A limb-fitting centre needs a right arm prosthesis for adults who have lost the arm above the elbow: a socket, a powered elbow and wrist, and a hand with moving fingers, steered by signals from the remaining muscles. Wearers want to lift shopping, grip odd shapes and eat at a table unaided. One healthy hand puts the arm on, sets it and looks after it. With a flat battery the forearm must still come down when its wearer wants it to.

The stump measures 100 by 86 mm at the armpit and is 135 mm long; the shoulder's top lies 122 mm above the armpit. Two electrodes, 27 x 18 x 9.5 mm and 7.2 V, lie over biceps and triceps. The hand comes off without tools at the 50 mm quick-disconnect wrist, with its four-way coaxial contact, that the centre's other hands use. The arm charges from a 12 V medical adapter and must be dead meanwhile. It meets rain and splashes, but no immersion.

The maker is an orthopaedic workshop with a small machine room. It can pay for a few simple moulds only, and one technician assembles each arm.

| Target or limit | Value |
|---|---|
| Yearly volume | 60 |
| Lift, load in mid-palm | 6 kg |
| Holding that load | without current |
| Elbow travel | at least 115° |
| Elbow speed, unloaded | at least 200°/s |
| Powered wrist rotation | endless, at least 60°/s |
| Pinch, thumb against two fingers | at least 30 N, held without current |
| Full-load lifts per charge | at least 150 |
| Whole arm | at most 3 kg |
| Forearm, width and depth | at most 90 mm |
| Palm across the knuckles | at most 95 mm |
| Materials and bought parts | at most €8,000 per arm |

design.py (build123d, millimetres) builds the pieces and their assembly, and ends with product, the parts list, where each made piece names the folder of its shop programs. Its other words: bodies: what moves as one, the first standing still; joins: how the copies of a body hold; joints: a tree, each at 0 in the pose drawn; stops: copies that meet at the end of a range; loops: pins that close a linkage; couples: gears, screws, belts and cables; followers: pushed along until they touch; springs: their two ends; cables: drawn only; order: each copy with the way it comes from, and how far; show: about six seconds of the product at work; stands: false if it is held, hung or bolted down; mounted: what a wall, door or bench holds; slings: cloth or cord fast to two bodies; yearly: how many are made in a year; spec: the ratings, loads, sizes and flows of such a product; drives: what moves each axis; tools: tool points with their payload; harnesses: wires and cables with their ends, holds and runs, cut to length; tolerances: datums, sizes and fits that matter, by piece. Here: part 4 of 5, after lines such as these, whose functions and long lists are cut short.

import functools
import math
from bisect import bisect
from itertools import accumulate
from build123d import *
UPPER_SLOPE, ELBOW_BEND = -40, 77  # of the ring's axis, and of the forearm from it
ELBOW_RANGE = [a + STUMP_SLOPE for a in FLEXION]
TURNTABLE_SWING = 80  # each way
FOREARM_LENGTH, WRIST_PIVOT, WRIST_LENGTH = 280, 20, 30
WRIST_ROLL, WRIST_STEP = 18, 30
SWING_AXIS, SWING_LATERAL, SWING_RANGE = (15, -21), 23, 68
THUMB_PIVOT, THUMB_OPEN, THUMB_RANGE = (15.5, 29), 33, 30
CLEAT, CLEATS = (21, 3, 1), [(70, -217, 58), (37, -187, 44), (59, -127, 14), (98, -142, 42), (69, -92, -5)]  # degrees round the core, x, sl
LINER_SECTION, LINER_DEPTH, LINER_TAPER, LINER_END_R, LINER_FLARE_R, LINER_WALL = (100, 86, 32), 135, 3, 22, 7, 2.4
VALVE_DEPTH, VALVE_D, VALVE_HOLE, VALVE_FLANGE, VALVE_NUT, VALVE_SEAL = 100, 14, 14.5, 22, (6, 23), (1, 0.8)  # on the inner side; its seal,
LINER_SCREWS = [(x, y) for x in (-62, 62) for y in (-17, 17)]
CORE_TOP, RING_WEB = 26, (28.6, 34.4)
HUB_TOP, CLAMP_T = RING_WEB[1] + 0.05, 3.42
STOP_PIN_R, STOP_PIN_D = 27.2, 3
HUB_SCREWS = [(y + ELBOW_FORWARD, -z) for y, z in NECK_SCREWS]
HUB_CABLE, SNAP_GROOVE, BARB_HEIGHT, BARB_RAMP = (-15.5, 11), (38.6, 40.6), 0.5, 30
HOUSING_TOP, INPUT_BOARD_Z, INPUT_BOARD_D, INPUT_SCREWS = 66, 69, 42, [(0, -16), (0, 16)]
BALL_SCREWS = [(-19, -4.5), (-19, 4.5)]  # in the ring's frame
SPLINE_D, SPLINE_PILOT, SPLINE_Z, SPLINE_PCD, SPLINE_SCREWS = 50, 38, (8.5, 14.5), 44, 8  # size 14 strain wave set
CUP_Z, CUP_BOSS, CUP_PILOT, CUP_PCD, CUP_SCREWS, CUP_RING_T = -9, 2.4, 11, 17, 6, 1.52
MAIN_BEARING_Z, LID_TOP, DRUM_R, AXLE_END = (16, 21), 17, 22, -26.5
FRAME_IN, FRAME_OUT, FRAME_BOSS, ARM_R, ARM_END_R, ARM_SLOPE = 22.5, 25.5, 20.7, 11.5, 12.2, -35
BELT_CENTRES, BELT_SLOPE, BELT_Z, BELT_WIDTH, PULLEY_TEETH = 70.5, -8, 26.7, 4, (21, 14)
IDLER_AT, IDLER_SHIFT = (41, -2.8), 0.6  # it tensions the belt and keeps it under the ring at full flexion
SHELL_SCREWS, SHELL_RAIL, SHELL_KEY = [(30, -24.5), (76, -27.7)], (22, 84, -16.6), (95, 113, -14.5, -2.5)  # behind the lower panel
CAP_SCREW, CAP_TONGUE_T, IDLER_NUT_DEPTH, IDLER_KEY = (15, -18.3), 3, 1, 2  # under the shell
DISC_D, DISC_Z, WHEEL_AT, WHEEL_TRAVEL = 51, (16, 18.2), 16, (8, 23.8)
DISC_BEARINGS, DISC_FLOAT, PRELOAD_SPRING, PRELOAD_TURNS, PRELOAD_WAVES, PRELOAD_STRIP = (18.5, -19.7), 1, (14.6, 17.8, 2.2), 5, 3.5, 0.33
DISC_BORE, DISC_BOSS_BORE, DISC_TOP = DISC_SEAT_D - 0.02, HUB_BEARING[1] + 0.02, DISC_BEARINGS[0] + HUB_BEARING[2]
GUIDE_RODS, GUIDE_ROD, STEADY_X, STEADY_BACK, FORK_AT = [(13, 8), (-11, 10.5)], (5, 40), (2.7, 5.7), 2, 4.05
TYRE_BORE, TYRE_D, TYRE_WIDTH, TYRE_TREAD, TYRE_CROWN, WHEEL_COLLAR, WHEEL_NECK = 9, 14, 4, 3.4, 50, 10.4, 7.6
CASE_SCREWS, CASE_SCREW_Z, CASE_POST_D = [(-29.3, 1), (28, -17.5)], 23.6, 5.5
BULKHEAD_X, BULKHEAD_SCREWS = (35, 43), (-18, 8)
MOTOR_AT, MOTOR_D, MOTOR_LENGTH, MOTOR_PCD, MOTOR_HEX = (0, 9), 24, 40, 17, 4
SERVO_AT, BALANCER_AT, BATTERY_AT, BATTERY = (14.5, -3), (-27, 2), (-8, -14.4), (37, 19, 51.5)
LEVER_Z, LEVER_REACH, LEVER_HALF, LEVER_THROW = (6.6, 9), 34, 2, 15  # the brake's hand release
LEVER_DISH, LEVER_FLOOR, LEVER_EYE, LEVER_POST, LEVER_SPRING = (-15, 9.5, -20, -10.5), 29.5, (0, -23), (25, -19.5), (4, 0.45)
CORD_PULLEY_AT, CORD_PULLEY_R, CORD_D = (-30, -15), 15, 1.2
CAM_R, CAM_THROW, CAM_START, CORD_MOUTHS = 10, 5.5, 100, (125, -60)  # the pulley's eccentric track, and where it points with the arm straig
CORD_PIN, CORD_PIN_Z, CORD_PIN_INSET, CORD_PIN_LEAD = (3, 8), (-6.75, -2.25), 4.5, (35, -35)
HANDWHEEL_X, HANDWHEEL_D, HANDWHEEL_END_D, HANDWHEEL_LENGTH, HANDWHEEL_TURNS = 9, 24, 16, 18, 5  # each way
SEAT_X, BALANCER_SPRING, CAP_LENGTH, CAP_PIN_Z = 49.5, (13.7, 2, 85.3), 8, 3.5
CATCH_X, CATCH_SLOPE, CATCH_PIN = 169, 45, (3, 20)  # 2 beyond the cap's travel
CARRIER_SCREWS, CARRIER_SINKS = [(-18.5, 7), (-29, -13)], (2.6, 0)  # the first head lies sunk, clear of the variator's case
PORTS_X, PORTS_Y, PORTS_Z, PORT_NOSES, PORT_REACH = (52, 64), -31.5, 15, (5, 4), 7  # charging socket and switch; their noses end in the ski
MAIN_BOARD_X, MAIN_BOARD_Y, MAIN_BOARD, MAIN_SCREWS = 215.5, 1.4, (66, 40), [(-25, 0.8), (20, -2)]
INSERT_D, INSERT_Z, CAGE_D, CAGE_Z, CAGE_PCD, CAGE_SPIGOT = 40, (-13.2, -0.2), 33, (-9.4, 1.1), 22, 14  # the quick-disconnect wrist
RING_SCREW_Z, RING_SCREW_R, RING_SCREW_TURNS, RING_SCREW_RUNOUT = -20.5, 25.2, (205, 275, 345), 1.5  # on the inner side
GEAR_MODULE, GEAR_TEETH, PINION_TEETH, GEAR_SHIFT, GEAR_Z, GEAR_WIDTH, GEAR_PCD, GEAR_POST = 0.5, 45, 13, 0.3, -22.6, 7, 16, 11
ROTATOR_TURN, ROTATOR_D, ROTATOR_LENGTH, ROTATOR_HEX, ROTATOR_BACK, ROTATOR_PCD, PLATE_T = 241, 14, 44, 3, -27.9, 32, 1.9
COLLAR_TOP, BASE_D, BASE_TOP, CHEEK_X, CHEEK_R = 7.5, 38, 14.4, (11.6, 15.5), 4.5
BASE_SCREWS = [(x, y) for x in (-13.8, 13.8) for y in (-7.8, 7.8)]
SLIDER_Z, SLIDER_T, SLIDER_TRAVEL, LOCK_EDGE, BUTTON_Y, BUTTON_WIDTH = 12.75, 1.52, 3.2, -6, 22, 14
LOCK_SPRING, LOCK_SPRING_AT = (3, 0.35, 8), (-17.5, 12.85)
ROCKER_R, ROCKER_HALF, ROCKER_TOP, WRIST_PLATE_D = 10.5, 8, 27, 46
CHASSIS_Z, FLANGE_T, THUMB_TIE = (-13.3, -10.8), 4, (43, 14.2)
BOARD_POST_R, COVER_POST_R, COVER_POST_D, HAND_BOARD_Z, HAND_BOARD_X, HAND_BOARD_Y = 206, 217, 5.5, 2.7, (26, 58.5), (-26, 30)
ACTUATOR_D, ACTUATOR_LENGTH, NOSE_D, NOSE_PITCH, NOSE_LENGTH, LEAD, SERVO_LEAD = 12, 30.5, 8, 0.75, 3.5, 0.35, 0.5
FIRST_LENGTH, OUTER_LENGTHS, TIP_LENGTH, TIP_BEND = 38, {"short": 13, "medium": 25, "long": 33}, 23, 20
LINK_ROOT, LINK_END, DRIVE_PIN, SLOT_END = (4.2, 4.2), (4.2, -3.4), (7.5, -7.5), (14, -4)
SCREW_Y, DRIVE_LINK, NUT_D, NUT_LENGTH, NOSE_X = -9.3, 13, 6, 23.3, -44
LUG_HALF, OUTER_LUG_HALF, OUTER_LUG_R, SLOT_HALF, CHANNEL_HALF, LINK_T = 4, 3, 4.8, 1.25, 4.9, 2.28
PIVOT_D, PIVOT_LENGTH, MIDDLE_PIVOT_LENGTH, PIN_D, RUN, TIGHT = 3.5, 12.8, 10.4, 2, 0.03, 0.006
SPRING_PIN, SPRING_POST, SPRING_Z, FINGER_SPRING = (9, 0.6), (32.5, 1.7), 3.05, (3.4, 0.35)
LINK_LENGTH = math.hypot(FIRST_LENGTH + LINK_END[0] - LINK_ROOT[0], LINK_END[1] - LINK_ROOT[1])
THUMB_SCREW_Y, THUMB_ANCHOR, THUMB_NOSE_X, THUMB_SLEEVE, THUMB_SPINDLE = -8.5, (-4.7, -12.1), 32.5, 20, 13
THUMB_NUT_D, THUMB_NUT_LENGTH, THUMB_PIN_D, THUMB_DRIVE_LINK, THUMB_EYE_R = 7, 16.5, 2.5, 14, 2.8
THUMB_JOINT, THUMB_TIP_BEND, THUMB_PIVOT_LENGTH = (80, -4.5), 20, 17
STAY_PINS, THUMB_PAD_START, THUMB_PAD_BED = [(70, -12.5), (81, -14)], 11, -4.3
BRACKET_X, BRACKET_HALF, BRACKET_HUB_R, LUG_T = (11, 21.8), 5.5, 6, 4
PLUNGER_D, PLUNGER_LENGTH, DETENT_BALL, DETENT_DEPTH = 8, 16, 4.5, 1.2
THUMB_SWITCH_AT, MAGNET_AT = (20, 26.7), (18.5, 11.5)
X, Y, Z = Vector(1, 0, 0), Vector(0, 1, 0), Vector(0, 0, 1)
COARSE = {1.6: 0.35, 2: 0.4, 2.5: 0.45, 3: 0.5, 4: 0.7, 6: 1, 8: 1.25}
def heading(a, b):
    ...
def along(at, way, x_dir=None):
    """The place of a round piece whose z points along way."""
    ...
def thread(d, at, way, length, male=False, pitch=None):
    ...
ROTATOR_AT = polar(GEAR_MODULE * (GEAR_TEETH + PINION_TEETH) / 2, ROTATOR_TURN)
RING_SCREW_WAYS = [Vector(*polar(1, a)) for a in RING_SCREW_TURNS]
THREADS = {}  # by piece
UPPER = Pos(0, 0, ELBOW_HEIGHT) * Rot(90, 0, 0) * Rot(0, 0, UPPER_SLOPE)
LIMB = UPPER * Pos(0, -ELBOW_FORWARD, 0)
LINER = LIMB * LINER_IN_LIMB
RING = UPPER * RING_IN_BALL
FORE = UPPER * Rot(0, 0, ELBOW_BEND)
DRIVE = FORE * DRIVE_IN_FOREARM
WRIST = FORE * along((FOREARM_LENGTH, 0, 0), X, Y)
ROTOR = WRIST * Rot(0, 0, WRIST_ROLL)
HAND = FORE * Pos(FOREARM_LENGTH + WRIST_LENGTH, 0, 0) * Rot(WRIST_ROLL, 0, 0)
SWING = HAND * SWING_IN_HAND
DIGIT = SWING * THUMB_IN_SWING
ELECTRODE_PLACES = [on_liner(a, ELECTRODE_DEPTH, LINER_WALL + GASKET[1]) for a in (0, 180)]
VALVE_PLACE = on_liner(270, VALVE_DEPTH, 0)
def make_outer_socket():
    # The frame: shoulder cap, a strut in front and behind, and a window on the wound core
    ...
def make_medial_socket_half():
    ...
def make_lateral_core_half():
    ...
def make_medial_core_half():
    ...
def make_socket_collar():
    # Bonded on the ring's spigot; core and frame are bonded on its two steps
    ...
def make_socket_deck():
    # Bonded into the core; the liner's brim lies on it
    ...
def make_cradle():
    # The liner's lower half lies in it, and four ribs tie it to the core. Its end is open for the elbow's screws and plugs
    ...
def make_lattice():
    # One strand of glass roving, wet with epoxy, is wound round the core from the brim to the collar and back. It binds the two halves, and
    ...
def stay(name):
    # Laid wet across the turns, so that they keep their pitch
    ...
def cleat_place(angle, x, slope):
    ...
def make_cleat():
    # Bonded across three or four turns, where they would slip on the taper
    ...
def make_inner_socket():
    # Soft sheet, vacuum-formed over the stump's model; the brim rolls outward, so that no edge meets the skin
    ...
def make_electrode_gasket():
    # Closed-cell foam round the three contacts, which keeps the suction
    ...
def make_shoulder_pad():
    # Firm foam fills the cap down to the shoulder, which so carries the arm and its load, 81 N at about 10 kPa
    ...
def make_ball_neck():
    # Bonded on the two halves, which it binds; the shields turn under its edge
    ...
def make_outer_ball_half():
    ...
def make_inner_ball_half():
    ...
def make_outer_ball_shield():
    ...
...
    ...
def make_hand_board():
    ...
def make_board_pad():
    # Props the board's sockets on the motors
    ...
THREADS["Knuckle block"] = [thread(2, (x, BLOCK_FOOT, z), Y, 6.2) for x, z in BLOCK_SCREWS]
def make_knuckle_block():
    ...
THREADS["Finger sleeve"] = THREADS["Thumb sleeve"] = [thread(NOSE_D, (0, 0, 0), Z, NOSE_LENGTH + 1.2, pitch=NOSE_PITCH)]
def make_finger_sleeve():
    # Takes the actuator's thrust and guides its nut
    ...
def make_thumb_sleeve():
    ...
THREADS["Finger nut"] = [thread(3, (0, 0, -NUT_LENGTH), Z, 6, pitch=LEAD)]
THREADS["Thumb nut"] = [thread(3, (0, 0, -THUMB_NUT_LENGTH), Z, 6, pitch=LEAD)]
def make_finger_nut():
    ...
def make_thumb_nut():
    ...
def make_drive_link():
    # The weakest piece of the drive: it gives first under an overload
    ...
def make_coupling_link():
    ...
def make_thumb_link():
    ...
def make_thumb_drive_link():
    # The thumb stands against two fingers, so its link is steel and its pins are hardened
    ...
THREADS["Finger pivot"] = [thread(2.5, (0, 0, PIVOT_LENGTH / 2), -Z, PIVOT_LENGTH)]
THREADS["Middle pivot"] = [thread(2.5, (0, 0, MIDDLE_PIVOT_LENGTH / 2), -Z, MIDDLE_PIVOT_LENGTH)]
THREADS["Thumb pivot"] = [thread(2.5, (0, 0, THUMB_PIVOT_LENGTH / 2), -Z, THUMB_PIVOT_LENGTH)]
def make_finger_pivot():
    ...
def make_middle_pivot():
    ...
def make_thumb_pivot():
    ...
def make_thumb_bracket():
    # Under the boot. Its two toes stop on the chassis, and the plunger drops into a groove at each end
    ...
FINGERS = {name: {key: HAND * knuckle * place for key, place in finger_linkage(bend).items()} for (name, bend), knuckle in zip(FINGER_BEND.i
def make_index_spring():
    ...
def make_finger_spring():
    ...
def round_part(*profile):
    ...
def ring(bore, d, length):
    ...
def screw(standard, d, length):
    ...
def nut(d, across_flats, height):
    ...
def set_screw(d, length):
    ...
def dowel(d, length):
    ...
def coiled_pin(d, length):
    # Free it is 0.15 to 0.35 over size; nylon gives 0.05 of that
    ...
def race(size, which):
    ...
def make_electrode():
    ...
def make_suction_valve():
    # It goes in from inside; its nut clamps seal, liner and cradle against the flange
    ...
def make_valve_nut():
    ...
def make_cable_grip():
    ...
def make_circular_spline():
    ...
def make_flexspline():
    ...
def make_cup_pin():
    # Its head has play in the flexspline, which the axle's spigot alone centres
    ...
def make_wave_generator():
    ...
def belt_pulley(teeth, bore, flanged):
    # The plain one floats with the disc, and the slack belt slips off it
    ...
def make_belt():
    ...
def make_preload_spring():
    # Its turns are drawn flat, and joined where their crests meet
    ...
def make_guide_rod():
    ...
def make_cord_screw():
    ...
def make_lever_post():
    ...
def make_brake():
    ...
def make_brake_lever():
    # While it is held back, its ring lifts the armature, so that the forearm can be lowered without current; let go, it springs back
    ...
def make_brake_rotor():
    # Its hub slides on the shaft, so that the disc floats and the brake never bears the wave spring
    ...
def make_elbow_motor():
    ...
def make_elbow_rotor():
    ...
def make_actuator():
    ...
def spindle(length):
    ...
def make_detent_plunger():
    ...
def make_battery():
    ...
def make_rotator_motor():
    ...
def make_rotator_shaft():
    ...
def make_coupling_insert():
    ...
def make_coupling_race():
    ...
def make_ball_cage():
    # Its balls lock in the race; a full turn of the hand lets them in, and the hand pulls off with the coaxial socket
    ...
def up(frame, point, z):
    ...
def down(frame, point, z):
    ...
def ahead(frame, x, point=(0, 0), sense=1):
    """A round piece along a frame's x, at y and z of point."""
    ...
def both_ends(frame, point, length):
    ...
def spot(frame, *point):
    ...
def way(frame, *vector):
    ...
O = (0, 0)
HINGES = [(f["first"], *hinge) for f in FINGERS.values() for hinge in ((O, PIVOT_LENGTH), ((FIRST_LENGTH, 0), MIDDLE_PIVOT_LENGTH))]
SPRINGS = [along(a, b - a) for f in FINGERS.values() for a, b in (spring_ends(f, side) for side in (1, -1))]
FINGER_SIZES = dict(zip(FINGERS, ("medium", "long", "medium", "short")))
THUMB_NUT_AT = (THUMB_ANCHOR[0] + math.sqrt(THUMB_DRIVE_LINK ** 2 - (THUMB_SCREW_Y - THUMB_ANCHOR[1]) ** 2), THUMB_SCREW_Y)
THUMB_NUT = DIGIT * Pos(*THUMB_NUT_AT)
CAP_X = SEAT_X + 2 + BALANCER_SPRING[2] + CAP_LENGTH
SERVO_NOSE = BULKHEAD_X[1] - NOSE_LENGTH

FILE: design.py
GEAR, PINION = WRIST * Rot(0, 0, ROTATOR_TURN), WRIST * Pos(*ROTATOR_AT) * Rot(0, 0, ROTATOR_TURN)

if __name__ == "__main__":
    electrode, actuator, drive_link, finger_pad, medium_outer_segment = make_electrode(), make_actuator(), make_drive_link(), make_finger_pad(), make_medium_outer_segment()
    knuckle_block, finger_sleeve, finger_nut, first_segment, coupling_link = make_knuckle_block(), make_finger_sleeve(), make_finger_nut(), make_first_segment(), make_coupling_link()
    finger_pivot, middle_pivot, thumb_pivot, finger_spring, finger_spindle = make_finger_pivot(), make_middle_pivot(), make_thumb_pivot(), make_finger_spring(), spindle(20.5)
    assembly = Compound(children=[
        LIMB * make_outer_socket(),  # Outer socket-1
        LIMB * make_medial_socket_half(),  # Medial socket half-1
        LIMB * make_lateral_core_half(),  # Lateral core half-1
        LIMB * make_medial_core_half(),  # Medial core half-1
        LIMB * make_socket_collar(),  # Socket collar-1
        LINER * make_socket_deck(),  # Socket deck-1
        LINER * make_cradle(),  # Cradle-1
        LIMB * make_lattice(),  # Lattice-1
        LIMB * stay("front"),  # Front stay-1
        LIMB * stay("middle"),  # Middle stay-1
        LIMB * stay("rear"),  # Rear stay-1
        *[LIMB * cleat_place(*at) * make_cleat() for at in CLEATS],  # Cleat
        *[down(LINER, p, LINER_WALL) * round_part((4, -6), (5, -6), (5, 0), (4, 0)) for p in LINER_SCREWS],  # Socket insert
        LINER * make_inner_socket(),  # Inner socket-1
        *[LINER * place * electrode for place in ELECTRODE_PLACES],  # Electrode
        *[down(LINER * place, O, 0) * make_electrode_gasket() for place in ELECTRODE_PLACES],  # Electrode gasket
        LINER * VALVE_PLACE * make_suction_valve(),  # Suction valve-1
        up(LINER * VALVE_PLACE, O, -VALVE_SEAL[1]) * ring(VALVE_D, VALVE_FLANGE, VALVE_SEAL[0]),  # Valve seal-1
        LINER * VALVE_PLACE * make_valve_nut(),  # Valve nut-1
        LIMB * make_shoulder_pad(),  # Shoulder pad-1
        *[down(LINER, p, 0) * screw("ISO7380", 4, 8) for p in LINER_SCREWS],  # Socket screw
        RING * make_lamination_ring(),  # Lamination ring-1
        up(RING, O, RING_WEB[0] + 0.05) * Rot(0, 0, 190) * make_friction_band(),  # Friction band-1
        RING * along(FRICTION_AT - FRICTION_WAY * 1.02, FRICTION_WAY) * set_screw(4, 8),  # Friction screw-1
        up(RING, STOP_PIN, RING_WEB[0] + 0.3) * dowel(STOP_PIN_D, 8),  # Stop pin-1
        RING * make_input_housing(),  # Input housing-1
        up(RING, O, INPUT_BOARD_Z) * make_input_board(),  # Input board-1
        *[up(RING, p, INPUT_BOARD_Z + 1.6) * screw("TAPPING", 2.2, 6.5) for p in INPUT_SCREWS],  # Input board screw

        RING * make_turntable_hub(),  # Turntable hub-1
        *[up(RING, *at) * make_cable_grip() for at in ((HUB_CABLE, HUB_TOP), (O, HOUSING_TOP))],  # Cable grip
        up(RING, O, HUB_TOP) * make_clamp_plate(),  # Clamp plate-1
        *[up(RING, p, HUB_TOP + CLAMP_T) * screw("ISO7380", 4, 20) for p in HUB_SCREWS],  # Neck screw
        *[up(RING, p, CORE_TOP + 2.5) * screw("TAPPING", 2.2, 9.5) for p in BALL_SCREWS],  # Ball half screw
        UPPER * make_elbow_core(),  # Elbow core-1
        UPPER * along(ANCHOR_AT, Y) * make_cord_screw(),  # Cord screw-1
        UPPER * make_core_lid(),  # Core lid-1
        UPPER * make_circular_spline(),  # Circular spline-1
        *[up(UPPER, p, LID_TOP) * screw("ISO7380", 3, 14) for p in SPLINE_HOLES],  # Spline screw
        UPPER * make_outer_ball_half(),  # Outer ball half-1
        UPPER * make_inner_ball_half(),  # Inner ball half-1
        UPPER * make_ball_neck(),  # Ball neck-1
        up(UPPER, O, -MAIN_BEARING_Z[1]) * ring(30.05, 36, 2.5),  # Pole ring-1
        *[place * race("6803", "outer") for place in both_ends(UPPER, O, 2 * MAIN_BEARING_Z[0])],  # Elbow bearing outer
        *[place * race("6803", "inner") for place in both_ends(UPPER, O, 2 * MAIN_BEARING_Z[0])],  # Elbow bearing inner
        FORE * make_elbow_axle(),  # Elbow axle-1
        *[up(FORE, p, CUP_Z + CUP_BOSS - 0.1) * make_cup_pin() for p in CUP_PINS],  # Cup pin
        FORE * make_flexspline(),  # Flexspline-1
        up(FORE, O, CUP_Z + CUP_BOSS) * make_cup_ring(),  # Cup ring-1
        *[up(FORE, p, CUP_Z + CUP_BOSS + CUP_RING_T) * screw("ISO4762", 4, 8) for p in CUP_HOLES],  # Cup screw
        down(FORE, O, AXLE_END - 0.1) * make_axle_washer(),  # Axle washer-1
        down(FORE, O, AXLE_END - 2.1) * screw("ISO10642", 3, 8),  # Axle screw-1
        FORE * make_input_shaft(),  # Input shaft-1
        FORE * make_wave_generator(),  # Wave generator-1
        ahead(FORE, 6.5, (0, 3)) * set_screw(3, 4),  # Hub set screw-1
        *[place * race("684", "outer") for place in [up(FORE, O, CUP_Z - 4), down(DRIVE, O, DISC_BEARINGS[1])]],  # Shaft bearing outer
        *[place * race("684", "inner") for place in [up(FORE, O, CUP_Z - 4), down(DRIVE, O, DISC_BEARINGS[1])]],  # Shaft bearing inner
        up(FORE, O, INPUT_BEARING_Z) * race("685", "outer"),  # Input bearing outer-1
        up(FORE, O, INPUT_BEARING_Z) * race("685", "inner"),  # Input bearing inner-1
        FORE * make_outer_frame_side(),  # Outer frame side-1
        FORE * make_inner_frame_side(),  # Inner frame side-1
        down(FORE, SENSOR_AT, 0.1 - FRAME_IN) * ring(0, 6, 5.5),  # Angle sensor-1
        up(FORE, SPACER_AT, 0) * make_frame_spacer(),  # Frame spacer-1
        CAM * make_cord_pulley(),  # Cord pulley-1
        *[up(CAM, p, z) * coiled_pin(*CORD_PIN) for p, z in zip(CORD_PINS, CORD_PIN_Z)],  # Cord pin
        *[place * screw("ISO10642", 3, 8) for p in FRAME_SCREWS for place in both_ends(FORE, p, 2 * FRAME_OUT)],  # Frame screw
        FORE * belt_pulley(PULLEY_TEETH[0], 5, flanged=True),  # Elbow pulley-1
        DRIVE * belt_pulley(PULLEY_TEETH[1], 4, flanged=False),  # Disc pulley-1
        up(FORE, IDLER_AT, FRAME_OUT) * make_idler_stud(),  # Idler stud-1
        down(FORE, IDLER_AT, FRAME_IN + IDLER_NUT_DEPTH) * Rot(0, 0, 30) * nut(3, 5.5, 2.4),  # Idler nut-1
        up(FORE, IDLER_AT, BELT_Z) * race("604", "outer"),  # Idler bearing outer-1
        up(FORE, IDLER_AT, BELT_Z) * race("604", "inner"),  # Idler bearing inner-1
        FORE * make_belt(),  # Toothed belt-1
        DRIVE * make_disc_shaft(),  # Disc shaft-1
        DRIVE * make_friction_disc(),  # Friction disc-1
        up(DRIVE, O, DISC_BEARINGS[0]) * race("6701", "outer"),  # Disc bearing outer-1
        up(DRIVE, O, DISC_BEARINGS[0]) * race("6701", "inner"),  # Disc bearing inner-1
        up(DRIVE, O, DISC_TOP) * make_preload_spring(),  # Preload spring-1
        up(DRIVE, O, -FRAME_BOSS) * make_brake(),  # Brake-1
        up(DRIVE, O, -FRAME_BOSS) * make_brake_rotor(),  # Brake rotor-1
        up(DRIVE, O, -FRAME_BOSS) * make_brake_lever(),  # Brake lever-1
        up(DRIVE, LEVER_POST, -FRAME_OUT) * make_lever_post(),  # Lever post-1
        DRIVE * along(LEVER_SPRING_ENDS[0], LEVER_SPRING_ENDS[1] - LEVER_SPRING_ENDS[0]) * make_lever_spring(),  # Lever spring-1
        *[down(DRIVE, p, -FRAME_OUT) * screw("ISO10642", 2.5, 10) for p in BRAKE_HOLES],  # Brake screw
        DRIVE * make_variator_case(),  # Variator case-1
        DRIVE * make_variator_lid(),  # Variator lid-1
        *[up(DRIVE, p, CASE_SCREW_Z) * screw("TAPPING", 2.2, 9.5) for p in CASE_SCREWS],  # Case screw
        DRIVE * make_bulkhead(),  # Bulkhead-1
        DRIVE * make_elbow_motor(),  # Elbow motor-1
        ahead(DRIVE, 0, MOTOR_AT) * make_elbow_rotor(),  # Elbow rotor-1
        *[ahead(DRIVE, BULKHEAD_X[0], p, -1) * screw("ISO10642", 2.5, 12) for p in MOTOR_HOLES],  # Motor screw
        ahead(DRIVE, WHEEL_AT, MOTOR_AT) * make_friction_wheel(),  # Friction wheel-1
        ahead(DRIVE, WHEEL_AT, MOTOR_AT) * make_friction_tyre(),  # Friction tyre-1
        ahead(DRIVE, SERVO_NOSE, SERVO_AT, -1) * actuator,  # Variator servo-1
        ahead(DRIVE, SERVO_NOSE, SERVO_AT, -1) * spindle(31),  # Servo spindle-1
        ahead(DRIVE, WHEEL_AT + FORK_AT) * make_shift_fork(),  # Shift fork-1
        *[ahead(DRIVE, STEADY_X[0], p) * make_guide_rod() for p in GUIDE_RODS],  # Guide rod
        *[ahead(DRIVE, STEADY_X[0] - STEADY_BACK, p, -1) * screw("ISO7380", 3, 6) for p in GUIDE_RODS],  # Steady screw
        ahead(DRIVE, STEADY_X[0]) * make_steady_plate(),  # Steady plate-1
        ahead(DRIVE, STEADY_X[0], MOTOR_AT) * race("683", "outer"),  # Steady bearing outer-1
        ahead(DRIVE, STEADY_X[0], MOTOR_AT) * race("683", "inner"),  # Steady bearing inner-1
        ahead(DRIVE, HANDWHEEL_X, BALANCER_AT) * make_handwheel(),  # Handwheel-1
        ahead(DRIVE, SEAT_X, BALANCER_AT) * make_spring_seat(),  # Spring seat-1
        ahead(DRIVE, SEAT_X + 2, BALANCER_AT) * make_balancer_spring(),  # Balancer spring-1
        ahead(DRIVE, CAP_X, BALANCER_AT, -1) * make_spring_cap(),  # Spring cap-1
        ahead(DRIVE, CAP_X, BALANCER_AT, -1) * along((0, -6, CAP_PIN_Z), Y) * dowel(2.5, 12),  # Cap pin-1
        up(DRIVE * CATCH, O, -CATCH_PIN[1] / 2) * coiled_pin(*CATCH_PIN),  # Catch pin-1
        DRIVE * make_carrier(),  # Carrier-1
        *[ahead(DRIVE, BULKHEAD_X[0] + sink, p, -1) * screw("TAPPING", 2.9, 16) for p, sink in zip(CARRIER_SCREWS, CARRIER_SINKS)],  # Carrier screw
        DRIVE * make_battery(),  # Battery-1
        DRIVE * along((PORTS_X[0], PORTS_Y, PORTS_Z), -Y) * round_part((0, -10), (8, -10), (8, 0), (10, 0), (10, 1), (PORT_NOSES[0], 1), (PORT_NOSES[0], PORT_REACH), (3.6, PORT_REACH), (3.6, -2), (1.3, -2), (1.3, 6), (0, 6)),  # Charging socket-1
        DRIVE * along((PORTS_X[1], PORTS_Y, PORTS_Z), -Y) * round_part((0, -10), (8, -10), (8, 0), (10, 0), (10, 1), (PORT_NOSES[1], 1), (PORT_NOSES[1], PORT_REACH), (0, PORT_REACH)),  # Power switch-1
        FORE * BOARD_IN_FOREARM * make_main_board(),  # Main board-1
        *[up(FORE * BOARD_IN_FOREARM, p, 1.6) * screw("TAPPING", 2.2, 6.5) for p in MAIN_SCREWS],  # Main board screw
        FORE * make_forearm_shell(),  # Forearm shell-1
        *[place * screw("ISO10642", 3, 6) for p in SHELL_SCREWS for place in both_ends(FORE, p, 2 * SHELL_SCREW_Z)],  # Shell screw
        FORE * make_upper_panel(),  # Upper panel-1
        FORE * make_lower_panel(),  # Lower panel-1
        up(DRIVE * along(PANEL_SEATS[0], -Y), O, 2) * screw("ISO7045", 3, 8),  # Rear panel screw-1
        up(DRIVE * along(PANEL_SEATS[1], -Y), O, 2) * screw("TAPPING", 2.9, 9.5),  # Front panel screw-1
        FORE * make_outer_ball_shield(),  # Outer ball shield-1
        FORE * make_inner_ball_shield(),  # Inner ball shield-1
        FORE * make_outer_axle_cap(),  # Outer axle cap-1
        FORE * make_inner_axle_cap(),  # Inner axle cap-1
        *[place * screw("ISO10642", 3, 6) for place in both_ends(FORE, CAP_SCREW, 2 * (FRAME_OUT + CAP_TONGUE_T))],  # Cap screw
        WRIST * make_wrist_ring(),  # Wrist ring-1
        *[WRIST * along(out * RING_SCREW_R + Z * RING_SCREW_Z, out) * screw("ISO10642", 3, 10) for out in RING_SCREW_WAYS],  # Wrist ring screw
        WRIST * make_coupling_insert(),  # Coupling insert-1
        GEAR * make_coupling_race(),  # Coupling race-1
        ROTOR * make_ball_cage(),  # Ball cage-1
        ROTOR * make_hand_coupling(),  # Hand coupling-1
        *[up(ROTOR, p, COLLAR_TOP - 3.2) * screw("ISO4762", 3, 8) for p in CAGE_HOLES],  # Cage screw
        up(GEAR, O, GEAR_Z) * make_wrist_gear(),  # Wrist gear-1
        *[up(GEAR, p, GEAR_Z + 0.8) * dowel(2.5, 12) for p in GEAR_HOLES],  # Gear pin
        up(PINION, O, GEAR_Z) * make_wrist_pinion(),  # Wrist pinion-1
        WRIST * make_rotator_plate(),  # Rotator plate-1
        WRIST * make_rotator_lid(),  # Rotator lid-1
        *[up(WRIST, p, INSERT_Z[0]) * screw("ISO10642", 2, 6) for p in ROTATOR_HOLES],  # Rotator plate screw
        up(WRIST, O, ROTATOR_BACK) * make_rotator_motor(),  # Rotator motor-1
        up(PINION, O, ROTATOR_BACK) * make_rotator_shaft(),  # Rotator shaft-1
        *[up(WRIST, p, CASE_FLOOR - 1.9) * screw("ISO4762", 1.6, 6) for p in GEARMOTOR_HOLES],  # Rotator motor screw
        up(WRIST, O, ROTATOR_BACK) * round_part((0, -3), (12, -3), (12, 0), (8, 0), (8, 18.4), (4, 18.4), (4, 25.4), (0, 25.4)),  # Coaxial plug-1
        up(ROTOR, O, ROTATOR_BACK) * round_part((0, 25.5), (4.06, 25.5), (4.06, 18.5), (8, 18.5), (8, 27), (0, 27)),  # Coaxial socket-1
        ROTOR * make_wrist_base(),  # Wrist base-1
        ROTOR * make_lock_slider(),  # Lock slider-1
        ROTOR * along((0, *LOCK_SPRING_AT), Y) * make_lock_spring(),  # Lock spring-1
        up(ROTOR, O, BASE_TOP) * make_wrist_cover(),  # Wrist cover-1
        *[up(ROTOR, p, BASE_TOP + PLATE_T) * screw("ISO7380", 2.5, 14) for p in BASE_SCREWS],  # Wrist base screw
        up(ROTOR, O, WRIST_PIVOT) * make_wrist_rocker(),  # Wrist rocker-1
        *[ahead(ROTOR, side * CHEEK_X[1], (0, WRIST_PIVOT), -side) * dowel(4, 12) for side in (1, -1)],  # Wrist pin
        up(ROTOR, O, ROCKER_TOP) * make_wrist_plate(),  # Wrist plate-1
        HAND * make_palm_chassis(),  # Palm chassis-1
        *[ahead(HAND, FLANGE_T, p) * screw("ISO7380", 2.5, 12) for p in FLANGE_SCREWS],  # Chassis screw
        up(HAND, O, HAND_BOARD_Z - 1) * make_board_pad(),  # Board pad-1
        up(HAND, O, HAND_BOARD_Z) * make_hand_board(),  # Hand board-1
        *[up(HAND, p, HAND_BOARD_Z + 1.2) * screw("ISO7045", 2, 5) for p in BOARD_POSTS],  # Hand board screw
        HAND * make_back_cover(),  # Back cover-1
        HAND * make_palm_shell(),  # Palm shell-1
        *[down(HAND, p, CHASSIS_Z[0] - 2.5) * screw("TAPPING", 2.2, 13) for p in COVER_POSTS],  # Palm screw
        HAND * make_palm_cover(),  # Palm cover-1
        *[f["base"] * knuckle_block for f in FINGERS.values()],  # Knuckle block
        *[down(HAND, p, CHASSIS_Z[0]) * screw("ISO10642", 2, 8) for p in KNUCKLE_SCREWS],  # Knuckle screw
        *[ahead(f["base"], NOSE_X - NOSE_LENGTH, (SCREW_Y, 0)) * finger_sleeve for f in FINGERS.values()],  # Finger sleeve
        *[ahead(f["base"], NOSE_X, (SCREW_Y, 0)) * actuator for f in FINGERS.values()],  # Finger motor
        *[ahead(f["base"], NOSE_X, (SCREW_Y, 0)) * finger_spindle for f in FINGERS.values()],  # Finger spindle
        *[ahead(f["nut"], 0) * finger_nut for f in FINGERS.values()],  # Finger nut
        *[f["drive"] * drive_link for f in FINGERS.values()],  # Drive link
        *[up(f["nut"], O, -2.5) * dowel(PIN_D, 5) for f in FINGERS.values()],  # Nut pin
        *[up(f["first"], DRIVE_PIN, -7) * dowel(PIN_D, 14) for f in FINGERS.values()],  # Drive pin
        *[f["first"] * first_segment for f in FINGERS.values()],  # First segment
        *[up(f["link"], O, -LINK_T / 2) * coupling_link for f in FINGERS.values()],  # Coupling link
        *[up(f["link"], O, -LUG_HALF) * dowel(PIN_D, 2 * LUG_HALF) for f in FINGERS.values()],  # Link pin
        *[up(f["link"], (LINK_LENGTH, 0), -OUTER_LUG_HALF) * dowel(PIN_D, 2 * OUTER_LUG_HALF) for f in FINGERS.values()],  # Outer link pin
        *[up(f["link"], SPRING_PIN, -4) * dowel(1.5, 8) for f in FINGERS.values()],  # Spring pin
        *[up(f["first"], SPRING_POST, -6) * dowel(1.5, 12) for f in FINGERS.values()],  # Spring post
        *[place * make_index_spring() for place in SPRINGS[:2]],  # Index spring
        *[place * finger_spring for place in SPRINGS[2:]],  # Finger spring
        *[FINGERS[name]["outer"] * medium_outer_segment for name in ("index", "ring")],  # Medium outer segment
        FINGERS["middle"]["outer"] * make_long_outer_segment(),  # Long outer segment-1
        FINGERS["little"]["outer"] * make_short_outer_segment(),  # Short outer segment-1
        *[FINGERS[name]["outer"] * tip_place(size) * finger_pad for name, size in FINGER_SIZES.items()],  # Finger pad
        *[f["first"] * finger_pivot for f in FINGERS.values()],  # Finger pivot
        *[up(f["first"], (FIRST_LENGTH, 0), 0) * middle_pivot for f in FINGERS.values()],  # Middle pivot
        *[place * screw("ISO7380", 2.5, 4) for hinge in HINGES for place in both_ends(*hinge)],  # Pivot screw
        SWING * make_thumb_bracket(),  # Thumb bracket-1
        ahead(SWING, BRACKET_X[0] - 3.6) * dowel(4, 18),  # Swing pin-1
        up(HAND, PLUNGER_AT, PLUNGER_Z) * make_detent_plunger(),  # Detent plunger-1
        up(HAND, PLUNGER_AT, SWING_AXIS[1] + DETENT_AT) * Sphere(DETENT_BALL / 2),  # Detent ball-1
        up(SWING, MAGNET_AT, BRACKET_HALF - 2) * ring(0, 4, 2),  # Thumb magnet-1
        down(HAND, THUMB_SWITCH_AT, CHASSIS_Z[1] + 1.5) * ring(0, 4, 8),  # Thumb switch-1
        DIGIT * make_thumb_body(),  # Thumb body-1
        ahead(DIGIT, THUMB_NOSE_X + NOSE_LENGTH, (THUMB_SCREW_Y, 0), -1) * make_thumb_sleeve(),  # Thumb sleeve-1
        ahead(DIGIT, THUMB_NOSE_X, (THUMB_SCREW_Y, 0), -1) * actuator,  # Thumb motor-1
        ahead(DIGIT, THUMB_NOSE_X, (THUMB_SCREW_Y, 0), -1) * spindle(THUMB_SPINDLE),  # Thumb spindle-1
        ahead(THUMB_NUT, 0, O, -1) * make_thumb_nut(),  # Thumb nut-1
        up(THUMB_NUT, O, -3) * dowel(THUMB_PIN_D, 6),  # Thumb nut pin-1
        up(DIGIT, THUMB_ANCHOR, -LINK_T / 2) * Rot(0, 0, heading(THUMB_ANCHOR, THUMB_NUT_AT)) * make_thumb_drive_link(),  # Thumb drive link-1
        up(DIGIT, THUMB_ANCHOR, -5) * dowel(THUMB_PIN_D, 10),  # Anchor pin-1
        *[up(DIGIT, p, 0) * thumb_pivot for p in (O, THUMB_JOINT)],  # Thumb pivot
        *[place * screw("ISO7380", 2.5, 4) for p in (O, THUMB_JOINT) for place in both_ends(DIGIT, p, THUMB_PIVOT_LENGTH)],  # Thumb screw
        up(DIGIT, STAY_PINS[0], -LINK_T / 2) * Rot(0, 0, heading(*STAY_PINS)) * make_thumb_link(),  # Thumb link-1
        up(DIGIT, STAY_PINS[0], -8) * dowel(PIN_D, 16),  # Stay pin-1
        up(DIGIT, STAY_PINS[1], -6) * dowel(PIN_D, 12),  # Tip pin-1
        DIGIT * THUMB_TIP_PLACE * make_thumb_tip(),  # Thumb tip-1
        DIGIT * THUMB_TIP_PLACE * make_thumb_pad(),  # Thumb pad-1
        SWING * make_thumb_boot(),  # Thumb boot-1
    ])


# ---------------------------------------------------------------- Product
def c(names, *numbers):
    """Copies of the pieces named, parted by commas: the first of each, or these numbers."""
    return [f"{name}-{n}" for name in names.split(", ") for n in numbers or [1]]


def every(name, count):
    return c(name, *range(1, count + 1))

def made(names, material, finish):
    return {name: {"folder": name.lower().replace(" ", "_"), "material": material, "finish": finish, **({"threads": THREADS[name]} if name in THREADS else {})}
            for name in names.split(", ")}


def standard(names, size):
    return {name: {"bought": size} for name in names.split(", ")}


def unit(label, finish, grams, material="steel", **threads):
    return {name: {"bought": label, "finish": finish, "material": material, "grams": g, "threads": threads.get(name.lower().replace(" ", "_"), [])} for name, g in grams.items()}


def screw_drive(motor, shaft, length, ratio=4.4, lead=LEAD):
    label = f"coreless DC motor 12 mm 7.2 V 5 W, with {ratio}:1 gearbox, thrust bearing (600 N static), Hall turn counter and PTFE-coated lead screw M3 x {lead}, {length} long"
    threads = {motor: [thread(NOSE_D, (0, 0, 0), -Z, NOSE_LENGTH, True, NOSE_PITCH)], shaft: [thread(3, (0, 0, 0), Z, length, True, lead)]}
    return unit(label, "steel", {motor: 19, shaft: 2}, **{name.lower().replace(" ", "_"): t for name, t in threads.items()})


TAN, BROWN, ROVING_WHITE = "#bd8553 paint", "#65443a", "#dededc plastic"
# Screws in metal, and the motors' threaded noses, are set with medium threadlocker.
PIECES = {
    **made("Outer socket, Medial socket half, Lateral core half, Medial core half", "ABS", "#0c0c0d plastic"), **made("Cleat", "ABS", "#f2f2f0 plastic"),
    **made("Socket collar, Socket deck, Cradle", "PA12", "#1b1c20 plastic"), **made("Inner socket", "LDPE", "#2a2a2c plastic"),
    "Lattice": {"bought": "glass roving 600 tex, 24 m off the spool, wet with epoxy", "material": "glass fibre", "finish": ROVING_WHITE, "grams": 23, "flexible": True},  # until it has cured on the core
    **{f"{name} stay": unit(f"glass roving 1400 tex, {length} mm off the spool, wet with epoxy", ROVING_WHITE, {name: length / 450}, "glass fibre")[name]
       for name, length in (("Front", 220), ("Middle", 180), ("Rear", 135))},
    **made("Shoulder pad, Electrode gasket", "foam", "#1b1c20 foam"),
    **made("Outer ball half, Inner ball half, Ball neck, Outer ball shield, Inner ball shield, Forearm shell", "PA12", TAN), **made("Outer axle cap, Inner axle cap, Lower panel", "PA12", BROWN + " paint"),
    **made("Upper panel", "rubber EPDM", BROWN + " rubber"), **made("Back cover", "PA12", "#1d2129 paint"),
    **made("Input housing, Cord pulley, Carrier, Variator case, Variator lid, Palm shell, First segment, Short outer segment, Medium outer segment, Long outer segment, Thumb body, Thumb tip", "PA12", "#1b1c20 plastic"),
    **made("Palm cover, Thumb boot, Finger pad, Thumb pad, Board pad", "rubber EPDM", "#26282b rubber"),
    **made("Lamination ring", "aluminium 6061-T6", "aluminium"), **made("Wrist ring, Hand coupling", "aluminium 6061-T6", "#2b2b30 anodised aluminium"),
    **made("Turntable hub, Elbow core, Core lid, Outer frame side, Inner frame side, Frame spacer, Bulkhead, Steady plate, Wrist base, Wrist rocker, Wrist plate, Palm chassis, "
           "Knuckle block, Finger sleeve, Thumb sleeve, Thumb bracket", "aluminium 7075-T6", "aluminium"),
    **made("Rotator plate, Rotator lid", "aluminium 6061-T6", "aluminium"), **made("Elbow axle, Disc shaft, Wrist gear, Wrist pinion", "alloy steel 42CrMo4", "blackened steel"),
    **made("Axle washer, Input shaft, Idler stud, Friction wheel, Finger pivot, Middle pivot, Thumb pivot", "stainless steel 303", "stainless steel"),
    **made("Clamp plate, Cup ring, Lock slider, Wrist cover, Coupling link, Thumb link, Thumb drive link", "stainless steel 304", "stainless steel"),
    **made("Friction disc", "stainless steel 420", "stainless steel"), **made("Friction tyre", "phenolic laminate", "brown plastic"),
    **made("Shift fork, Drive link", "brass C360", "brass"), **made("Friction band, Finger nut, Thumb nut", "phosphor bronze", "bronze"),
    **made("Spring seat, Spring cap", "acetal (POM)", "white plastic"), **made("Handwheel", "acetal (POM)", "#c99c7c plastic"),
    **made("Balancer spring", "spring steel", "steel"), **made("Lever spring, Lock spring, Index spring, Finger spring", "stainless steel 304", "stainless steel"),
    **made("Input board, Main board, Hand board", "FR4", "green"),
    **standard("Front panel screw", "TAPPING 2.9x9.5"), **standard("Carrier screw", "TAPPING 2.9x16"), **standard("Palm screw", "TAPPING 2.2x13"),
    **standard("Input board screw, Main board screw", "TAPPING 2.2x6.5"), **standard("Ball half screw, Case screw", "TAPPING 2.2x9.5"),
    **standard("Friction screw", "ISO4026 M4x8"), **standard("Hub set screw", "ISO4026 M3x4"), **standard("Neck screw", "ISO7380 M4x20"), **standard("Spline screw", "ISO7380 M3x14"),
    **standard("Socket screw", "ISO7380 M4x8"), **standard("Wrist base screw", "ISO7380 M2.5x14"), **standard("Chassis screw", "ISO7380 M2.5x12"),
    **standard("Pivot screw, Thumb screw", "ISO7380 M2.5x4"), **standard("Cup screw", "ISO4762 M4x8"), **standard("Rotator motor screw", "ISO4762 M1.6x6"),
    **standard("Axle screw, Frame screw", "ISO10642 M3x8"), **standard("Shell screw, Cap screw", "ISO10642 M3x6"), **standard("Brake screw", "ISO10642 M2.5x10"),
    **standard("Motor screw", "ISO10642 M2.5x12"), **standard("Knuckle screw", "ISO10642 M2x8"), **standard("Rear panel screw", "ISO7045 M3x8"),
    **standard("Wrist ring screw", "ISO10642 M3x10"), **standard("Rotator plate screw", "ISO10642 M2x6"), **standard("Cage screw", "ISO4762 M3x8"), **standard("Hand board screw", "ISO7045 M2x5"),
    **standard("Wrist pin", "ISO2338 4x12"), **standard("Swing pin", "ISO2338 4x18"), **standard("Nut pin", "ISO2338 2x5"),
    **unit("hardened dowel pin ISO 8734, 2.5 x 10", "steel", {"Anchor pin": 0.4}), **unit("hardened dowel pin ISO 8734, 2.5 x 6", "steel", {"Thumb nut pin": 0.25}),
    **unit("coiled pin ISO 8750, 3 x 8", "stainless steel", {"Cord pin": 0.3}), **unit("coiled pin ISO 8750, 3 x 20", "stainless steel", {"Catch pin": 0.75}),
    **unit("grooved pin with neck DIN 1469, 3 x 14", "steel", {"Lever post": 0.75}),
    **unit("shoulder screw DIN 923, M3, shoulder 4 x 2", "stainless steel", {"Cord screw": 0.9}, cord_screw=[thread(3, (0, 0, 0), -Z, 4.5, True)]),
    **unit("hardened dowel pin ISO 8734, 3 x 8", "steel", {"Stop pin": 0.45}), **unit("hardened dowel pin ISO 8734, 2 x 14", "steel", {"Drive pin": 0.35}),
    **unit("coiled pin ISO 8750, 2 x 8", "stainless steel", {"Link pin": 0.15}), **unit("coiled pin ISO 8750, 2 x 6", "stainless steel", {"Outer link pin": 0.1}),
    **unit("coiled pin ISO 8750, 2 x 12", "stainless steel", {"Tip pin": 0.2}),
    **unit("coiled pin ISO 8750, 2 x 16", "stainless steel", {"Stay pin": 0.3}),  # 2.2 when free, so that they stay tight in nylon; drawn solid, as fitted
    **standard("Spring pin", "ISO2338 1.5x8"), **standard("Spring post", "ISO2338 1.5x12"), **standard("Socket insert", "INSERT M4x6"), **standard("Idler nut", "ISO4032 M3"),
    **standard("Elbow bearing outer, Elbow bearing inner", "BEARING 6803"), **standard("Shaft bearing outer, Shaft bearing inner", "BEARING 684"),
    **standard("Steady bearing outer, Steady bearing inner", "BEARING 683"), **unit("ball bearing 604, 4 x 12 x 4", "steel", {"Idler bearing outer": 1.6, "Idler bearing inner": 0.6}),
    **unit("tapped dowel pin, 5 m6 x 40, M3", "steel", {"Guide rod": 5.8}, guide_rod=[thread(3, (0, 0, 0), Z, 6)]), **standard("Steady screw", "ISO7380 M3x6"),
    **unit("ball bearing 6701 ZZ C3, 12 x 18 x 4", "steel", {"Disc bearing outer": 2, "Disc bearing inner": 1.1}),
    "Preload spring": {"bought": "crest-to-crest wave spring 17.8 x 14.6, 5 turns of 3.5 waves, 0.33 thick, preset, 6 free, 100 N at 2.2", "material": "spring steel", "finish": "steel", "grams": 1.1, "flexible": True},
    **standard("Input bearing outer, Input bearing inner", "BEARING 685"),
    **unit("hardened dowel pin ISO 8734, 2.5 x 12", "steel", {"Gear pin": 0.45, "Cap pin": 0.45}), **unit("hardened stepped dowel pin, shank 3 m6 x 3.5, head 2.95 x 2.5", "steel", {"Cup pin": 0.33}),
    **unit("prosthetic quick-disconnect wrist: ball cage, and coupling insert 40 x 13 with turning race; its detents let the hand turn at 4 N m", "steel", {"Coupling insert": 18, "Coupling race": 24, "Ball cage": 28},
           ball_cage=[thread(3, (*p, CAGE_Z[1]), -Z, 6) for p in CAGE_HOLES]),
    **unit("myoelectrode for suction sockets, 27 x 18 x 9.5, with amplifier, 7.2 V", "grey plastic", {"Electrode": 4.5}, "ABS"),
    **unit("split rubber strain relief bush 6 x 1.8", "black rubber", {"Cable grip": 0.15}, "rubber"),
    **unit("screw-in valve for suction sockets, M14 x 1, with flange", "grey plastic", {"Suction valve": 3.5}, "ABS", suction_valve=[thread(VALVE_D, (0, 0, VALVE_NUT[1] - 1), -Z, 19, True, 1)]),
    **unit("sleeve nut M14 x 1 for a socket valve", "grey plastic", {"Valve nut": 4}, "ABS", valve_nut=[thread(VALVE_D, (0, 0, VALVE_NUT[0]), Z, VALVE_NUT[1] - VALVE_NUT[0], pitch=1)]),
    **unit("flat seal EPDM 14 x 22 x 1", "black rubber", {"Valve seal": 0.3}, "rubber EPDM"),
    **unit("strain wave gear set, size 14, 100:1, high torque (CSG-14-100-2A)", "steel", {"Circular spline": 42, "Flexspline": 14, "Wave generator": 34},
           wave_generator=[thread(3, (7, 0, 3), -X, 4)]),
    **unit("magnetic pole ring 36 x 30 x 2.5", "dark grey plastic", {"Pole ring": 3}, "ferrite"), **unit("Hall angle sensor head 6 mm, 3.3 V", "black plastic", {"Angle sensor": 1}, "PA6"),
    **unit("timing pulley 3GT, 21 teeth, flanged, D bore 5", "aluminium", {"Elbow pulley": 4}, "aluminium"), **unit("timing pulley 3GT, 14 teeth, no flanges, D bore 4", "aluminium", {"Disc pulley": 1.7}, "aluminium"),
    **unit("timing belt 198-3GT-4", "black rubber", {"Toothed belt": 2}, "rubber"),
    **unit("spring-applied brake 39 x 14, 0.32 N m, 7.2 V 1.5 W, with sliding hub and hand release", "steel", {"Brake": 70, "Brake rotor": 8, "Brake lever": 4.5}, brake=[thread(2.5, (*p, 0), Z, 6) for p in BRAKE_HOLES]),
    **unit("brushless motor 24 x 40, 7.2 V 50 W, 8.7 mNm/A, Hall sensors, thermistor, 4 mm hexagon shaft with journal", "black paint", {"Elbow motor": 79, "Elbow rotor": 9},
           elbow_motor=[thread(2.5, (BULKHEAD_X[1], *p), X, 5) for p in MOTOR_HOLES]),
    **screw_drive("Variator servo", "Servo spindle", 31, 5.3, SERVO_LEAD), **screw_drive("Finger motor", "Finger spindle", 20.5), **screw_drive("Thumb motor", "Thumb spindle", THUMB_SPINDLE),
    **unit("lithium-ion battery pack 2S 18500, high-drain cells, 7.2 V 1800 mAh 15 A, with protection and thermistor", "blue plastic", {"Battery": 72}, "PVC"),
    **unit("DC charging socket 3.5 x 1.3 with break contact, sealed, 12 V 1 A", "black plastic", {"Charging socket": 1.5}, "PA6"),
    **unit("latching push switch 8 mm, sealed, 12 V 0.1 A", "grey plastic", {"Power switch": 1.5}, "PA6"),
    **unit("DC motor 14 mm 7.2 V 4 W, with planetary gearbox 231:1, 47 rpm, 0.5 N m for good and 0.75 for short times, and a two-way back-stop at its output, 1.2 N m", "steel", {"Rotator motor": 38, "Rotator shaft": 1.3},
           rotator_motor=[thread(1.6, (*p, 0), -Z, 4) for p in GEARMOTOR_HOLES]),
    **unit("coaxial slip ring plug and socket, 4 ways, 12 V 5 A", "black plastic", {"Coaxial plug": 3, "Coaxial socket": 1.5}, "PA6"),
    **unit("spring ball plunger M8 x 16, heavy, 36 to 60 N", "steel", {"Detent plunger": 3.6, "Detent ball": 0.4}, detent_plunger=[thread(PLUNGER_D, (0, 0, 0), Z, PLUNGER_LENGTH, True)]),
    **unit("Hall switch 4 x 8, 3.3 V", "black plastic", {"Thumb switch": 0.3}, "PA6"), **standard("Thumb magnet", "MAGNET 4x2"),
}
OUTER_SEGMENTS = dict(zip(FINGERS, ["Medium outer segment-1", "Long outer segment-1", "Medium outer segment-2", "Short outer segment-1"]))
RETURN_SPRINGS = dict(zip(FINGERS, [every("Index spring", 2), *[c("Finger spring", n, n + 1) for n in (1, 3, 5)]]))

BODIES = {
    "socket": c("Outer socket, Lamination ring"),
    "ball": [*c("Elbow core, Turntable hub, Clamp plate, Core lid, Circular spline, Outer ball half, Inner ball half, Ball neck, Pole ring, Cable grip, Cord screw"), *every("Neck screw", 4),
             *every("Ball half screw, Elbow bearing outer", 2), *every("Spline screw", SPLINE_SCREWS)],
    "forearm": [*c("Bulkhead, Elbow axle, Flexspline, Axle washer, Axle screw, Input bearing outer, Outer frame side, Inner frame side, Angle sensor, Frame spacer, Toothed belt, Brake, "
                   "Elbow motor, Variator servo, Carrier, Battery, Charging socket, Power switch, Main board, Forearm shell, Upper panel, Lower panel, Rear panel screw, Front panel screw, "
                   "Outer ball shield, Inner ball shield, Outer axle cap, Inner axle cap, Wrist ring, Coupling insert, Rotator plate, Rotator lid, Rotator motor, Coaxial plug, Cup ring, Idler stud, Idler nut, Idler bearing inner, "
                   "Disc bearing outer, Preload spring, Steady plate, Steady bearing outer, Variator case, Variator lid, Lever post, Lever spring, Balancer spring, Catch pin"),
                *every("Cup screw", CUP_SCREWS), *every("Frame screw", 6), *every("Shell screw", 4), *every("Brake screw, Motor screw, Rotator plate screw, Wrist ring screw", 3),
                *every("Cup pin, Elbow bearing inner, Shaft bearing outer, Guide rod, Steady screw, Case screw, Cap screw, Carrier screw, Main board screw, Rotator motor screw", 2)],
    "wave generator": c("Input shaft, Wave generator, Hub set screw, Shaft bearing inner, Input bearing inner, Elbow pulley"),
    "disc": [*c("Disc shaft, Friction disc, Disc bearing inner, Disc pulley"), *c("Shaft bearing inner", 2)], "brake rotor": c("Brake rotor"),
    "brake lever": c("Brake lever"), "elbow rotor": c("Elbow rotor, Steady bearing inner"),
    "friction wheel": c("Friction wheel, Friction tyre"), "shift fork": c("Shift fork"), "servo spindle": c("Servo spindle"),
    "idler": c("Idler bearing outer"), "cord pulley": ["Cord pulley-1", *every("Cord pin", 2)], "handwheel": c("Handwheel, Spring seat"), "balancer": c("Spring cap, Cap pin"),
    "rotator pinion": c("Rotator shaft, Wrist pinion"),
    "wrist": [*c("Coupling race, Wrist gear"), *every("Gear pin", 3)],
    "wrist base": [*c("Hand coupling, Ball cage, Coaxial socket, Wrist base, Lock spring, Wrist cover"), *every("Cage screw, Wrist base screw", 4)],
    "lock slider": c("Lock slider"),
    "hand": [*c("Palm chassis, Wrist rocker, Wrist plate, Board pad, Hand board, Back cover, Palm shell, Palm cover, Detent plunger, Thumb switch"), *every("Wrist pin, Hand board screw, Palm screw", 2),
             *every("Chassis screw, Knuckle block, Finger sleeve, Finger motor, Link pin", 4), *every("Knuckle screw", 8), "Swing pin-1"],
    "detent": c("Detent ball"), "thumb base": c("Thumb bracket, Thumb magnet, Anchor pin"),
    "thumb": [*c("Thumb body, Thumb sleeve, Thumb motor, Thumb link, Stay pin, Tip pin, Thumb tip, Thumb pad, Thumb boot"), *every("Thumb pivot", 2), *every("Thumb screw", 4)],
    "thumb spindle": c("Thumb spindle"), "thumb nut": c("Thumb nut, Thumb nut pin"), "thumb drive link": c("Thumb drive link"),
}


def joined(how, *pairs):
    return [[*[name if name[-1].isdigit() else name + "-1" for name in pair.split(" + ")], how] for pair in pairs]


JOINS = [
    # Under the battery, the shoulder pad and the board pad the glue is double-sided tape, and in the pulleys, the bearings and the wrist ring retaining compound
    *joined("glue", "Socket collar + Lamination ring", "Outer socket + Socket collar", "Medial socket half + Socket collar", "Medial socket half + Outer socket", "Shoulder pad + Outer socket",
            *[f"{piece} + {half}" for half in c("Lateral core half, Medial core half") for piece in c("Socket collar, Socket deck, Cradle, Lattice")], "Lateral core half + Medial core half",
            *[f"{piece} + Lattice" for piece in (*c("Outer socket, Medial socket half, Front stay, Middle stay, Rear stay"), *every("Cleat", len(CLEATS)))],
            "Ball neck + Outer ball half", "Ball neck + Inner ball half", "Outer axle cap + Outer ball shield", "Inner axle cap + Inner ball shield",
            "Elbow bearing inner-1 + Outer frame side", "Input bearing inner + Input shaft", "Pole ring + Elbow core",
            "Angle sensor + Inner frame side", "Elbow pulley + Input shaft", "Disc pulley + Disc shaft", "Battery + Carrier", "Upper panel + Forearm shell", "Friction tyre + Friction wheel",
            "Coaxial plug + Rotator plate", "Coaxial socket + Ball cage", "Board pad + Hand board",
            "Thumb switch + Palm chassis", "Thumb magnet + Thumb bracket", "Thumb sleeve + Thumb body", "Thumb pad + Thumb tip", "Thumb boot + Palm cover",
            "Charging socket + Carrier", "Power switch + Carrier", "Idler bearing inner + Idler stud", "Coupling insert + Wrist ring"),
    *joined("press", "Stop pin + Lamination ring", "Cable grip-1 + Turntable hub", "Cable grip-2 + Input housing",
            "Electrode-1 + Inner socket", "Electrode-2 + Inner socket", *[f"{insert} + Socket deck" for insert in every("Socket insert", 4)],
            "Elbow bearing outer-1 + Core lid", "Elbow bearing outer-2 + Elbow core",
            "Elbow bearing inner-2 + Elbow axle", *[f"{pin} + Elbow axle" for pin in every("Cup pin", 2)], "Steady bearing outer + Steady plate",
            *[f"{rod} + Bulkhead" for rod in every("Guide rod", 2)], *[f"{pin} + Cord pulley" for pin in every("Cord pin", 2)], "Cap pin + Spring cap", "Catch pin + Carrier",
            "Shaft bearing inner-1 + Input shaft", "Shaft bearing inner-2 + Disc shaft", "Disc bearing inner + Friction disc",
            "Input bearing outer + Outer frame side", "Friction disc + Disc shaft", "Lever post + Inner frame side",
            *[f"{pin} + Wrist gear" for pin in every("Gear pin", 3)], "Wrist pin-1 + Wrist rocker", "Wrist pin-2 + Wrist rocker", "Swing pin + Palm chassis", "Thumb nut pin + Thumb nut",
            "Anchor pin + Thumb bracket", "Stay pin + Thumb body", "Tip pin + Thumb tip"),
    *joined("snap", "Input housing + Lamination ring", "Palm cover + Palm shell", "Thumb boot + Thumb body"),
]


def joint(name, kind, on, moves, frame, at, axis, travel=None, **more):
    return {"name": name, "type": kind, "on": on, "moves": moves, "at": spot(frame, *at), "axis": way(frame, *axis), **({"range": list(travel)} if travel else {}), **more}


def loop(first, second, frame, at):
    return {"between": [first, second], "at": spot(frame, *at), "axis": way(frame, *Z)}


def put(copies, frame=None, vector=None, travel=30, **more):
    return {"put": c(copies) if isinstance(copies, str) else copies, **({"from": way(frame, *vector), "travel": travel} if frame else {}), **more}


def group(name, steps, frame=None, vector=None, travel=60, **more):
    return [{"group": name, "steps": steps}, put(["@" + name], frame, vector, travel, **more)]


def races(name, number=1):
    return c(f"{name} bearing outer, {name} bearing inner", number)


ELBOW_TRAVEL, SHIFT_TRAVEL = [a - ELBOW_BEND for a in ELBOW_RANGE], [x - WHEEL_AT for x in WHEEL_TRAVEL]
JOINTS = [
    joint("turntable", "hinge", "socket", "ball", RING, (0, 0, sum(RING_WEB) / 2), Z, (-TURNTABLE_SWING, TURNTABLE_SWING), holds_by=c("Friction band, Turntable hub")),
    # Between its metal stops. The controller checks the angle sensor against the motor's Hall count, stops if they differ, and slows down over the last 15 degrees.
    joint("elbow", "hinge", "ball", "forearm", FORE, O, Z, ELBOW_TRAVEL),
    joint("wave generator", "hinge", "forearm", "wave generator", FORE, O, Z),
    joint("disc", "hinge", "forearm", "disc", DRIVE, O, Z),
    joint("brake hub", "slide", "disc", "brake rotor", DRIVE, (0, 0, BRAKE_TOP - 4), Z, (-BRAKE_GAP, BRAKE_GAP)),  # the rotor stays in the brake's gap, wherever the shaft floats
    joint("brake release", "hinge", "forearm", "brake lever", DRIVE, (0, 0, sum(LEVER_Z) / 2 - FRAME_BOSS), -Z, (0, LEVER_THROW)),
    joint("elbow rotor", "hinge", "forearm", "elbow rotor", DRIVE, (BULKHEAD_X[1], *MOTOR_AT), X),
    joint("variator", "slide", "forearm", "shift fork", DRIVE, (WHEEL_AT + 6, *SERVO_AT), X, SHIFT_TRAVEL),
    joint("wheel shift", "slide", "elbow rotor", "friction wheel", DRIVE, (WHEEL_AT, *MOTOR_AT), X),
    joint("servo spindle", "hinge", "forearm", "servo spindle", DRIVE, (SERVO_NOSE, *SERVO_AT), X),
    joint("idler", "hinge", "forearm", "idler", FORE, (*IDLER_AT, BELT_Z + BELT_WIDTH / 2), Z),  # the belt's back turns it
    joint("cord pulley", "hinge", "forearm", "cord pulley", DRIVE, CORD_PULLEY_AT, Z),
    joint("handwheel", "screw", "forearm", "handwheel", DRIVE, (BULKHEAD_X[0], *BALANCER_AT), X, (-360 * HANDWHEEL_TURNS, 360 * HANDWHEEL_TURNS), pitch=COARSE[8]),
    joint("balancer", "slide", "forearm", "balancer", DRIVE, (CAP_X - CAP_LENGTH / 2, *BALANCER_AT), X),
    joint("wrist rotation", "hinge", "forearm", "wrist", WRIST, (0, 0, sum(INSERT_Z) / 2), Z),
    joint("hand release", "slide", "wrist", "wrist base", WRIST, (0, 0, sum(CAGE_Z) / 2), Z, (0, 12), comes_out=True, holds_by=c("Ball cage, Coupling race")),
    joint("rotator pinion", "hinge", "forearm", "rotator pinion", WRIST, (*ROTATOR_AT, ROTATOR_BACK), Z),
    joint("wrist lock", "slide", "wrist base", "lock slider", ROTOR, (0, 0, SLIDER_Z), -Y, (0, SLIDER_TRAVEL)),
    joint("wrist flexion", "hinge", "wrist base", "hand", ROTOR, (0, 0, WRIST_PIVOT), X, (-WRIST_STEP, WRIST_STEP), after={"wrist lock": SLIDER_TRAVEL}, holds_by=c("Lock slider, Wrist rocker")),
    joint("thumb swing", "hinge", "hand", "thumb base", SWING, (sum(BRACKET_X) / 2, 0), -X, (0, SWING_RANGE), holds_by=c("Detent ball, Thumb bracket")),
    joint("detent", "slide", "hand", "detent", HAND, (*PLUNGER_AT, PLUNGER_Z), Z, (0, DETENT_DEPTH + 0.1)),
    joint("thumb", "hinge", "thumb base", "thumb", DIGIT, O, -Z, (0, THUMB_RANGE)),
    joint("thumb nut", "slide", "thumb", "thumb nut", THUMB_NUT, (THUMB_NUT_LENGTH, 0), X),
    joint("thumb spindle", "hinge", "thumb", "thumb spindle", DIGIT, (THUMB_NOSE_X, THUMB_SCREW_Y), X),
    joint("thumb drive link", "hinge", "thumb nut", "thumb drive link", THUMB_NUT, O, Z),
]
LOOPS = [loop("thumb drive link", "thumb base", DIGIT, THUMB_ANCHOR)]
# Elbow: 101 x 1.5 x (1.14 to 3.4) = 173 to 515 to 1. The motor's 7500 rpm give 260 degrees a second; in low gear, at 65%, 3.4 A give the 10 N m for which the strain wave set is rated.
# The controller's limit of 9.3 A gives 27 of the 36 N m that the set bears as a repeated peak; it keeps the average under 10.
# With the forearm's weight on the balancer, 6 kg take 21.8 N m and 7.5 A for the two seconds of a lift; the brake then holds them without current.
# At 27 N m the belt pulls with 41 N of the 80 that it may. The wave spring presses the floating disc on the tyre, and follows its wear.
# The current limit holds in every ratio, so the motor stalls before the tyre slips. If the motor's count and the angle sensor show slip, the controller shuts the brake.
COUPLES = [
    {"follows": "wave generator", "drive": "elbow", "ratio": -101, "between": c("Wave generator, Flexspline"), "unit": True},
    {"follows": "disc", "drive": "wave generator", "between": c("Disc pulley, Elbow pulley"), "belt": "Toothed belt-1"},
    {"follows": "elbow rotor", "drive": "disc", "ratio": -2 * WHEEL_AT / TYRE_D, "between": c("Friction tyre, Friction disc"), "friction": True},
    {"follows": "wheel shift", "drive": "variator", "ratio": 1, "between": c("Friction wheel, Shift fork")},  # no gearing, but a fork in a groove
    {"follows": "servo spindle", "drive": "variator", "ratio": -360 / SERVO_LEAD, "between": c("Servo spindle, Shift fork")},
    {"follows": "cord pulley", "drive": "elbow", "ratio": CAM_RATE, "cable": True},
    {"follows": "balancer", "drive": "cord pulley", "ratio": math.radians(CAM_R - CAM_THROW / 3), "cable": True},
    {"follows": "rotator pinion", "drive": "wrist rotation", "ratio": -GEAR_TEETH / PINION_TEETH, "between": c("Wrist pinion, Wrist gear")},
    {"follows": "thumb spindle", "drive": "thumb nut", "ratio": -360 / LEAD, "between": c("Thumb spindle, Thumb nut")},
]
COILS = [{"copy": "Balancer spring-1", "from": ["handwheel", spot(DRIVE, SEAT_X + 2, *BALANCER_AT)], "to": ["balancer", spot(DRIVE, CAP_X - CAP_LENGTH, *BALANCER_AT)]},
         {"copy": "Lever spring-1", "from": ["forearm", spot(DRIVE, *LEVER_SPRING_ENDS[0])], "to": ["brake lever", spot(DRIVE, *LEVER_SPRING_ENDS[1])]},
         {"copy": "Lock spring-1", "from": ["wrist base", spot(ROTOR, 0, *LOCK_SPRING_AT)], "to": ["lock slider", spot(ROTOR, 0, LOCK_SPRING_AT[0] + LOCK_SPRING[2], LOCK_SPRING_AT[1])]}]
# A digit's screw drive (6.8 mNm/A, gearbox 90%, friction 0.069 on the coated flanks) pulls with 80 N at 0.45 A for good, and with 195 N at the controller's limit of 1.1 A, on a crank of about 9 mm.
# That is 18 N at a fingertip, 36 in a tripod pinch. The fine thread slopes by 0.040, so it holds the grip without current with a margin of 1.7.
# Three digits at most are tightened at a time, so that the hand takes under 4 A.
# The thumb moves first, and stands on its locked screw as the fingers close. Its crank is 10.5 open and 13.4 shut: the pinch puts 270 N on it, and 60 N on the open tip 555 N,
# which the thrust bearing holds (600 N), and the hardened pins with 270 MPa.
DRIVES = [{"joint": "elbow", "by": c("Elbow motor, Elbow rotor"), "rated": 10, "peak": 27, "speed": 260, "brake": True},
          {"joint": "variator", "by": c("Variator servo, Servo spindle"), "rated": 75, "peak": 200, "speed": 20},
          {"joint": "wrist rotation", "by": c("Rotator motor, Rotator shaft"), "rated": 1.45, "peak": 2, "speed": 81, "brake": True},  # 0.81 A put 0.71 N m on the gearbox. The back-stop holds 4.1 N m; the coupling slips first
          {"joint": "thumb", "by": c("Thumb motor, Thumb spindle"), "rated": 0.8, "peak": 2, "speed": 59}]
FINGER_STEPS = []
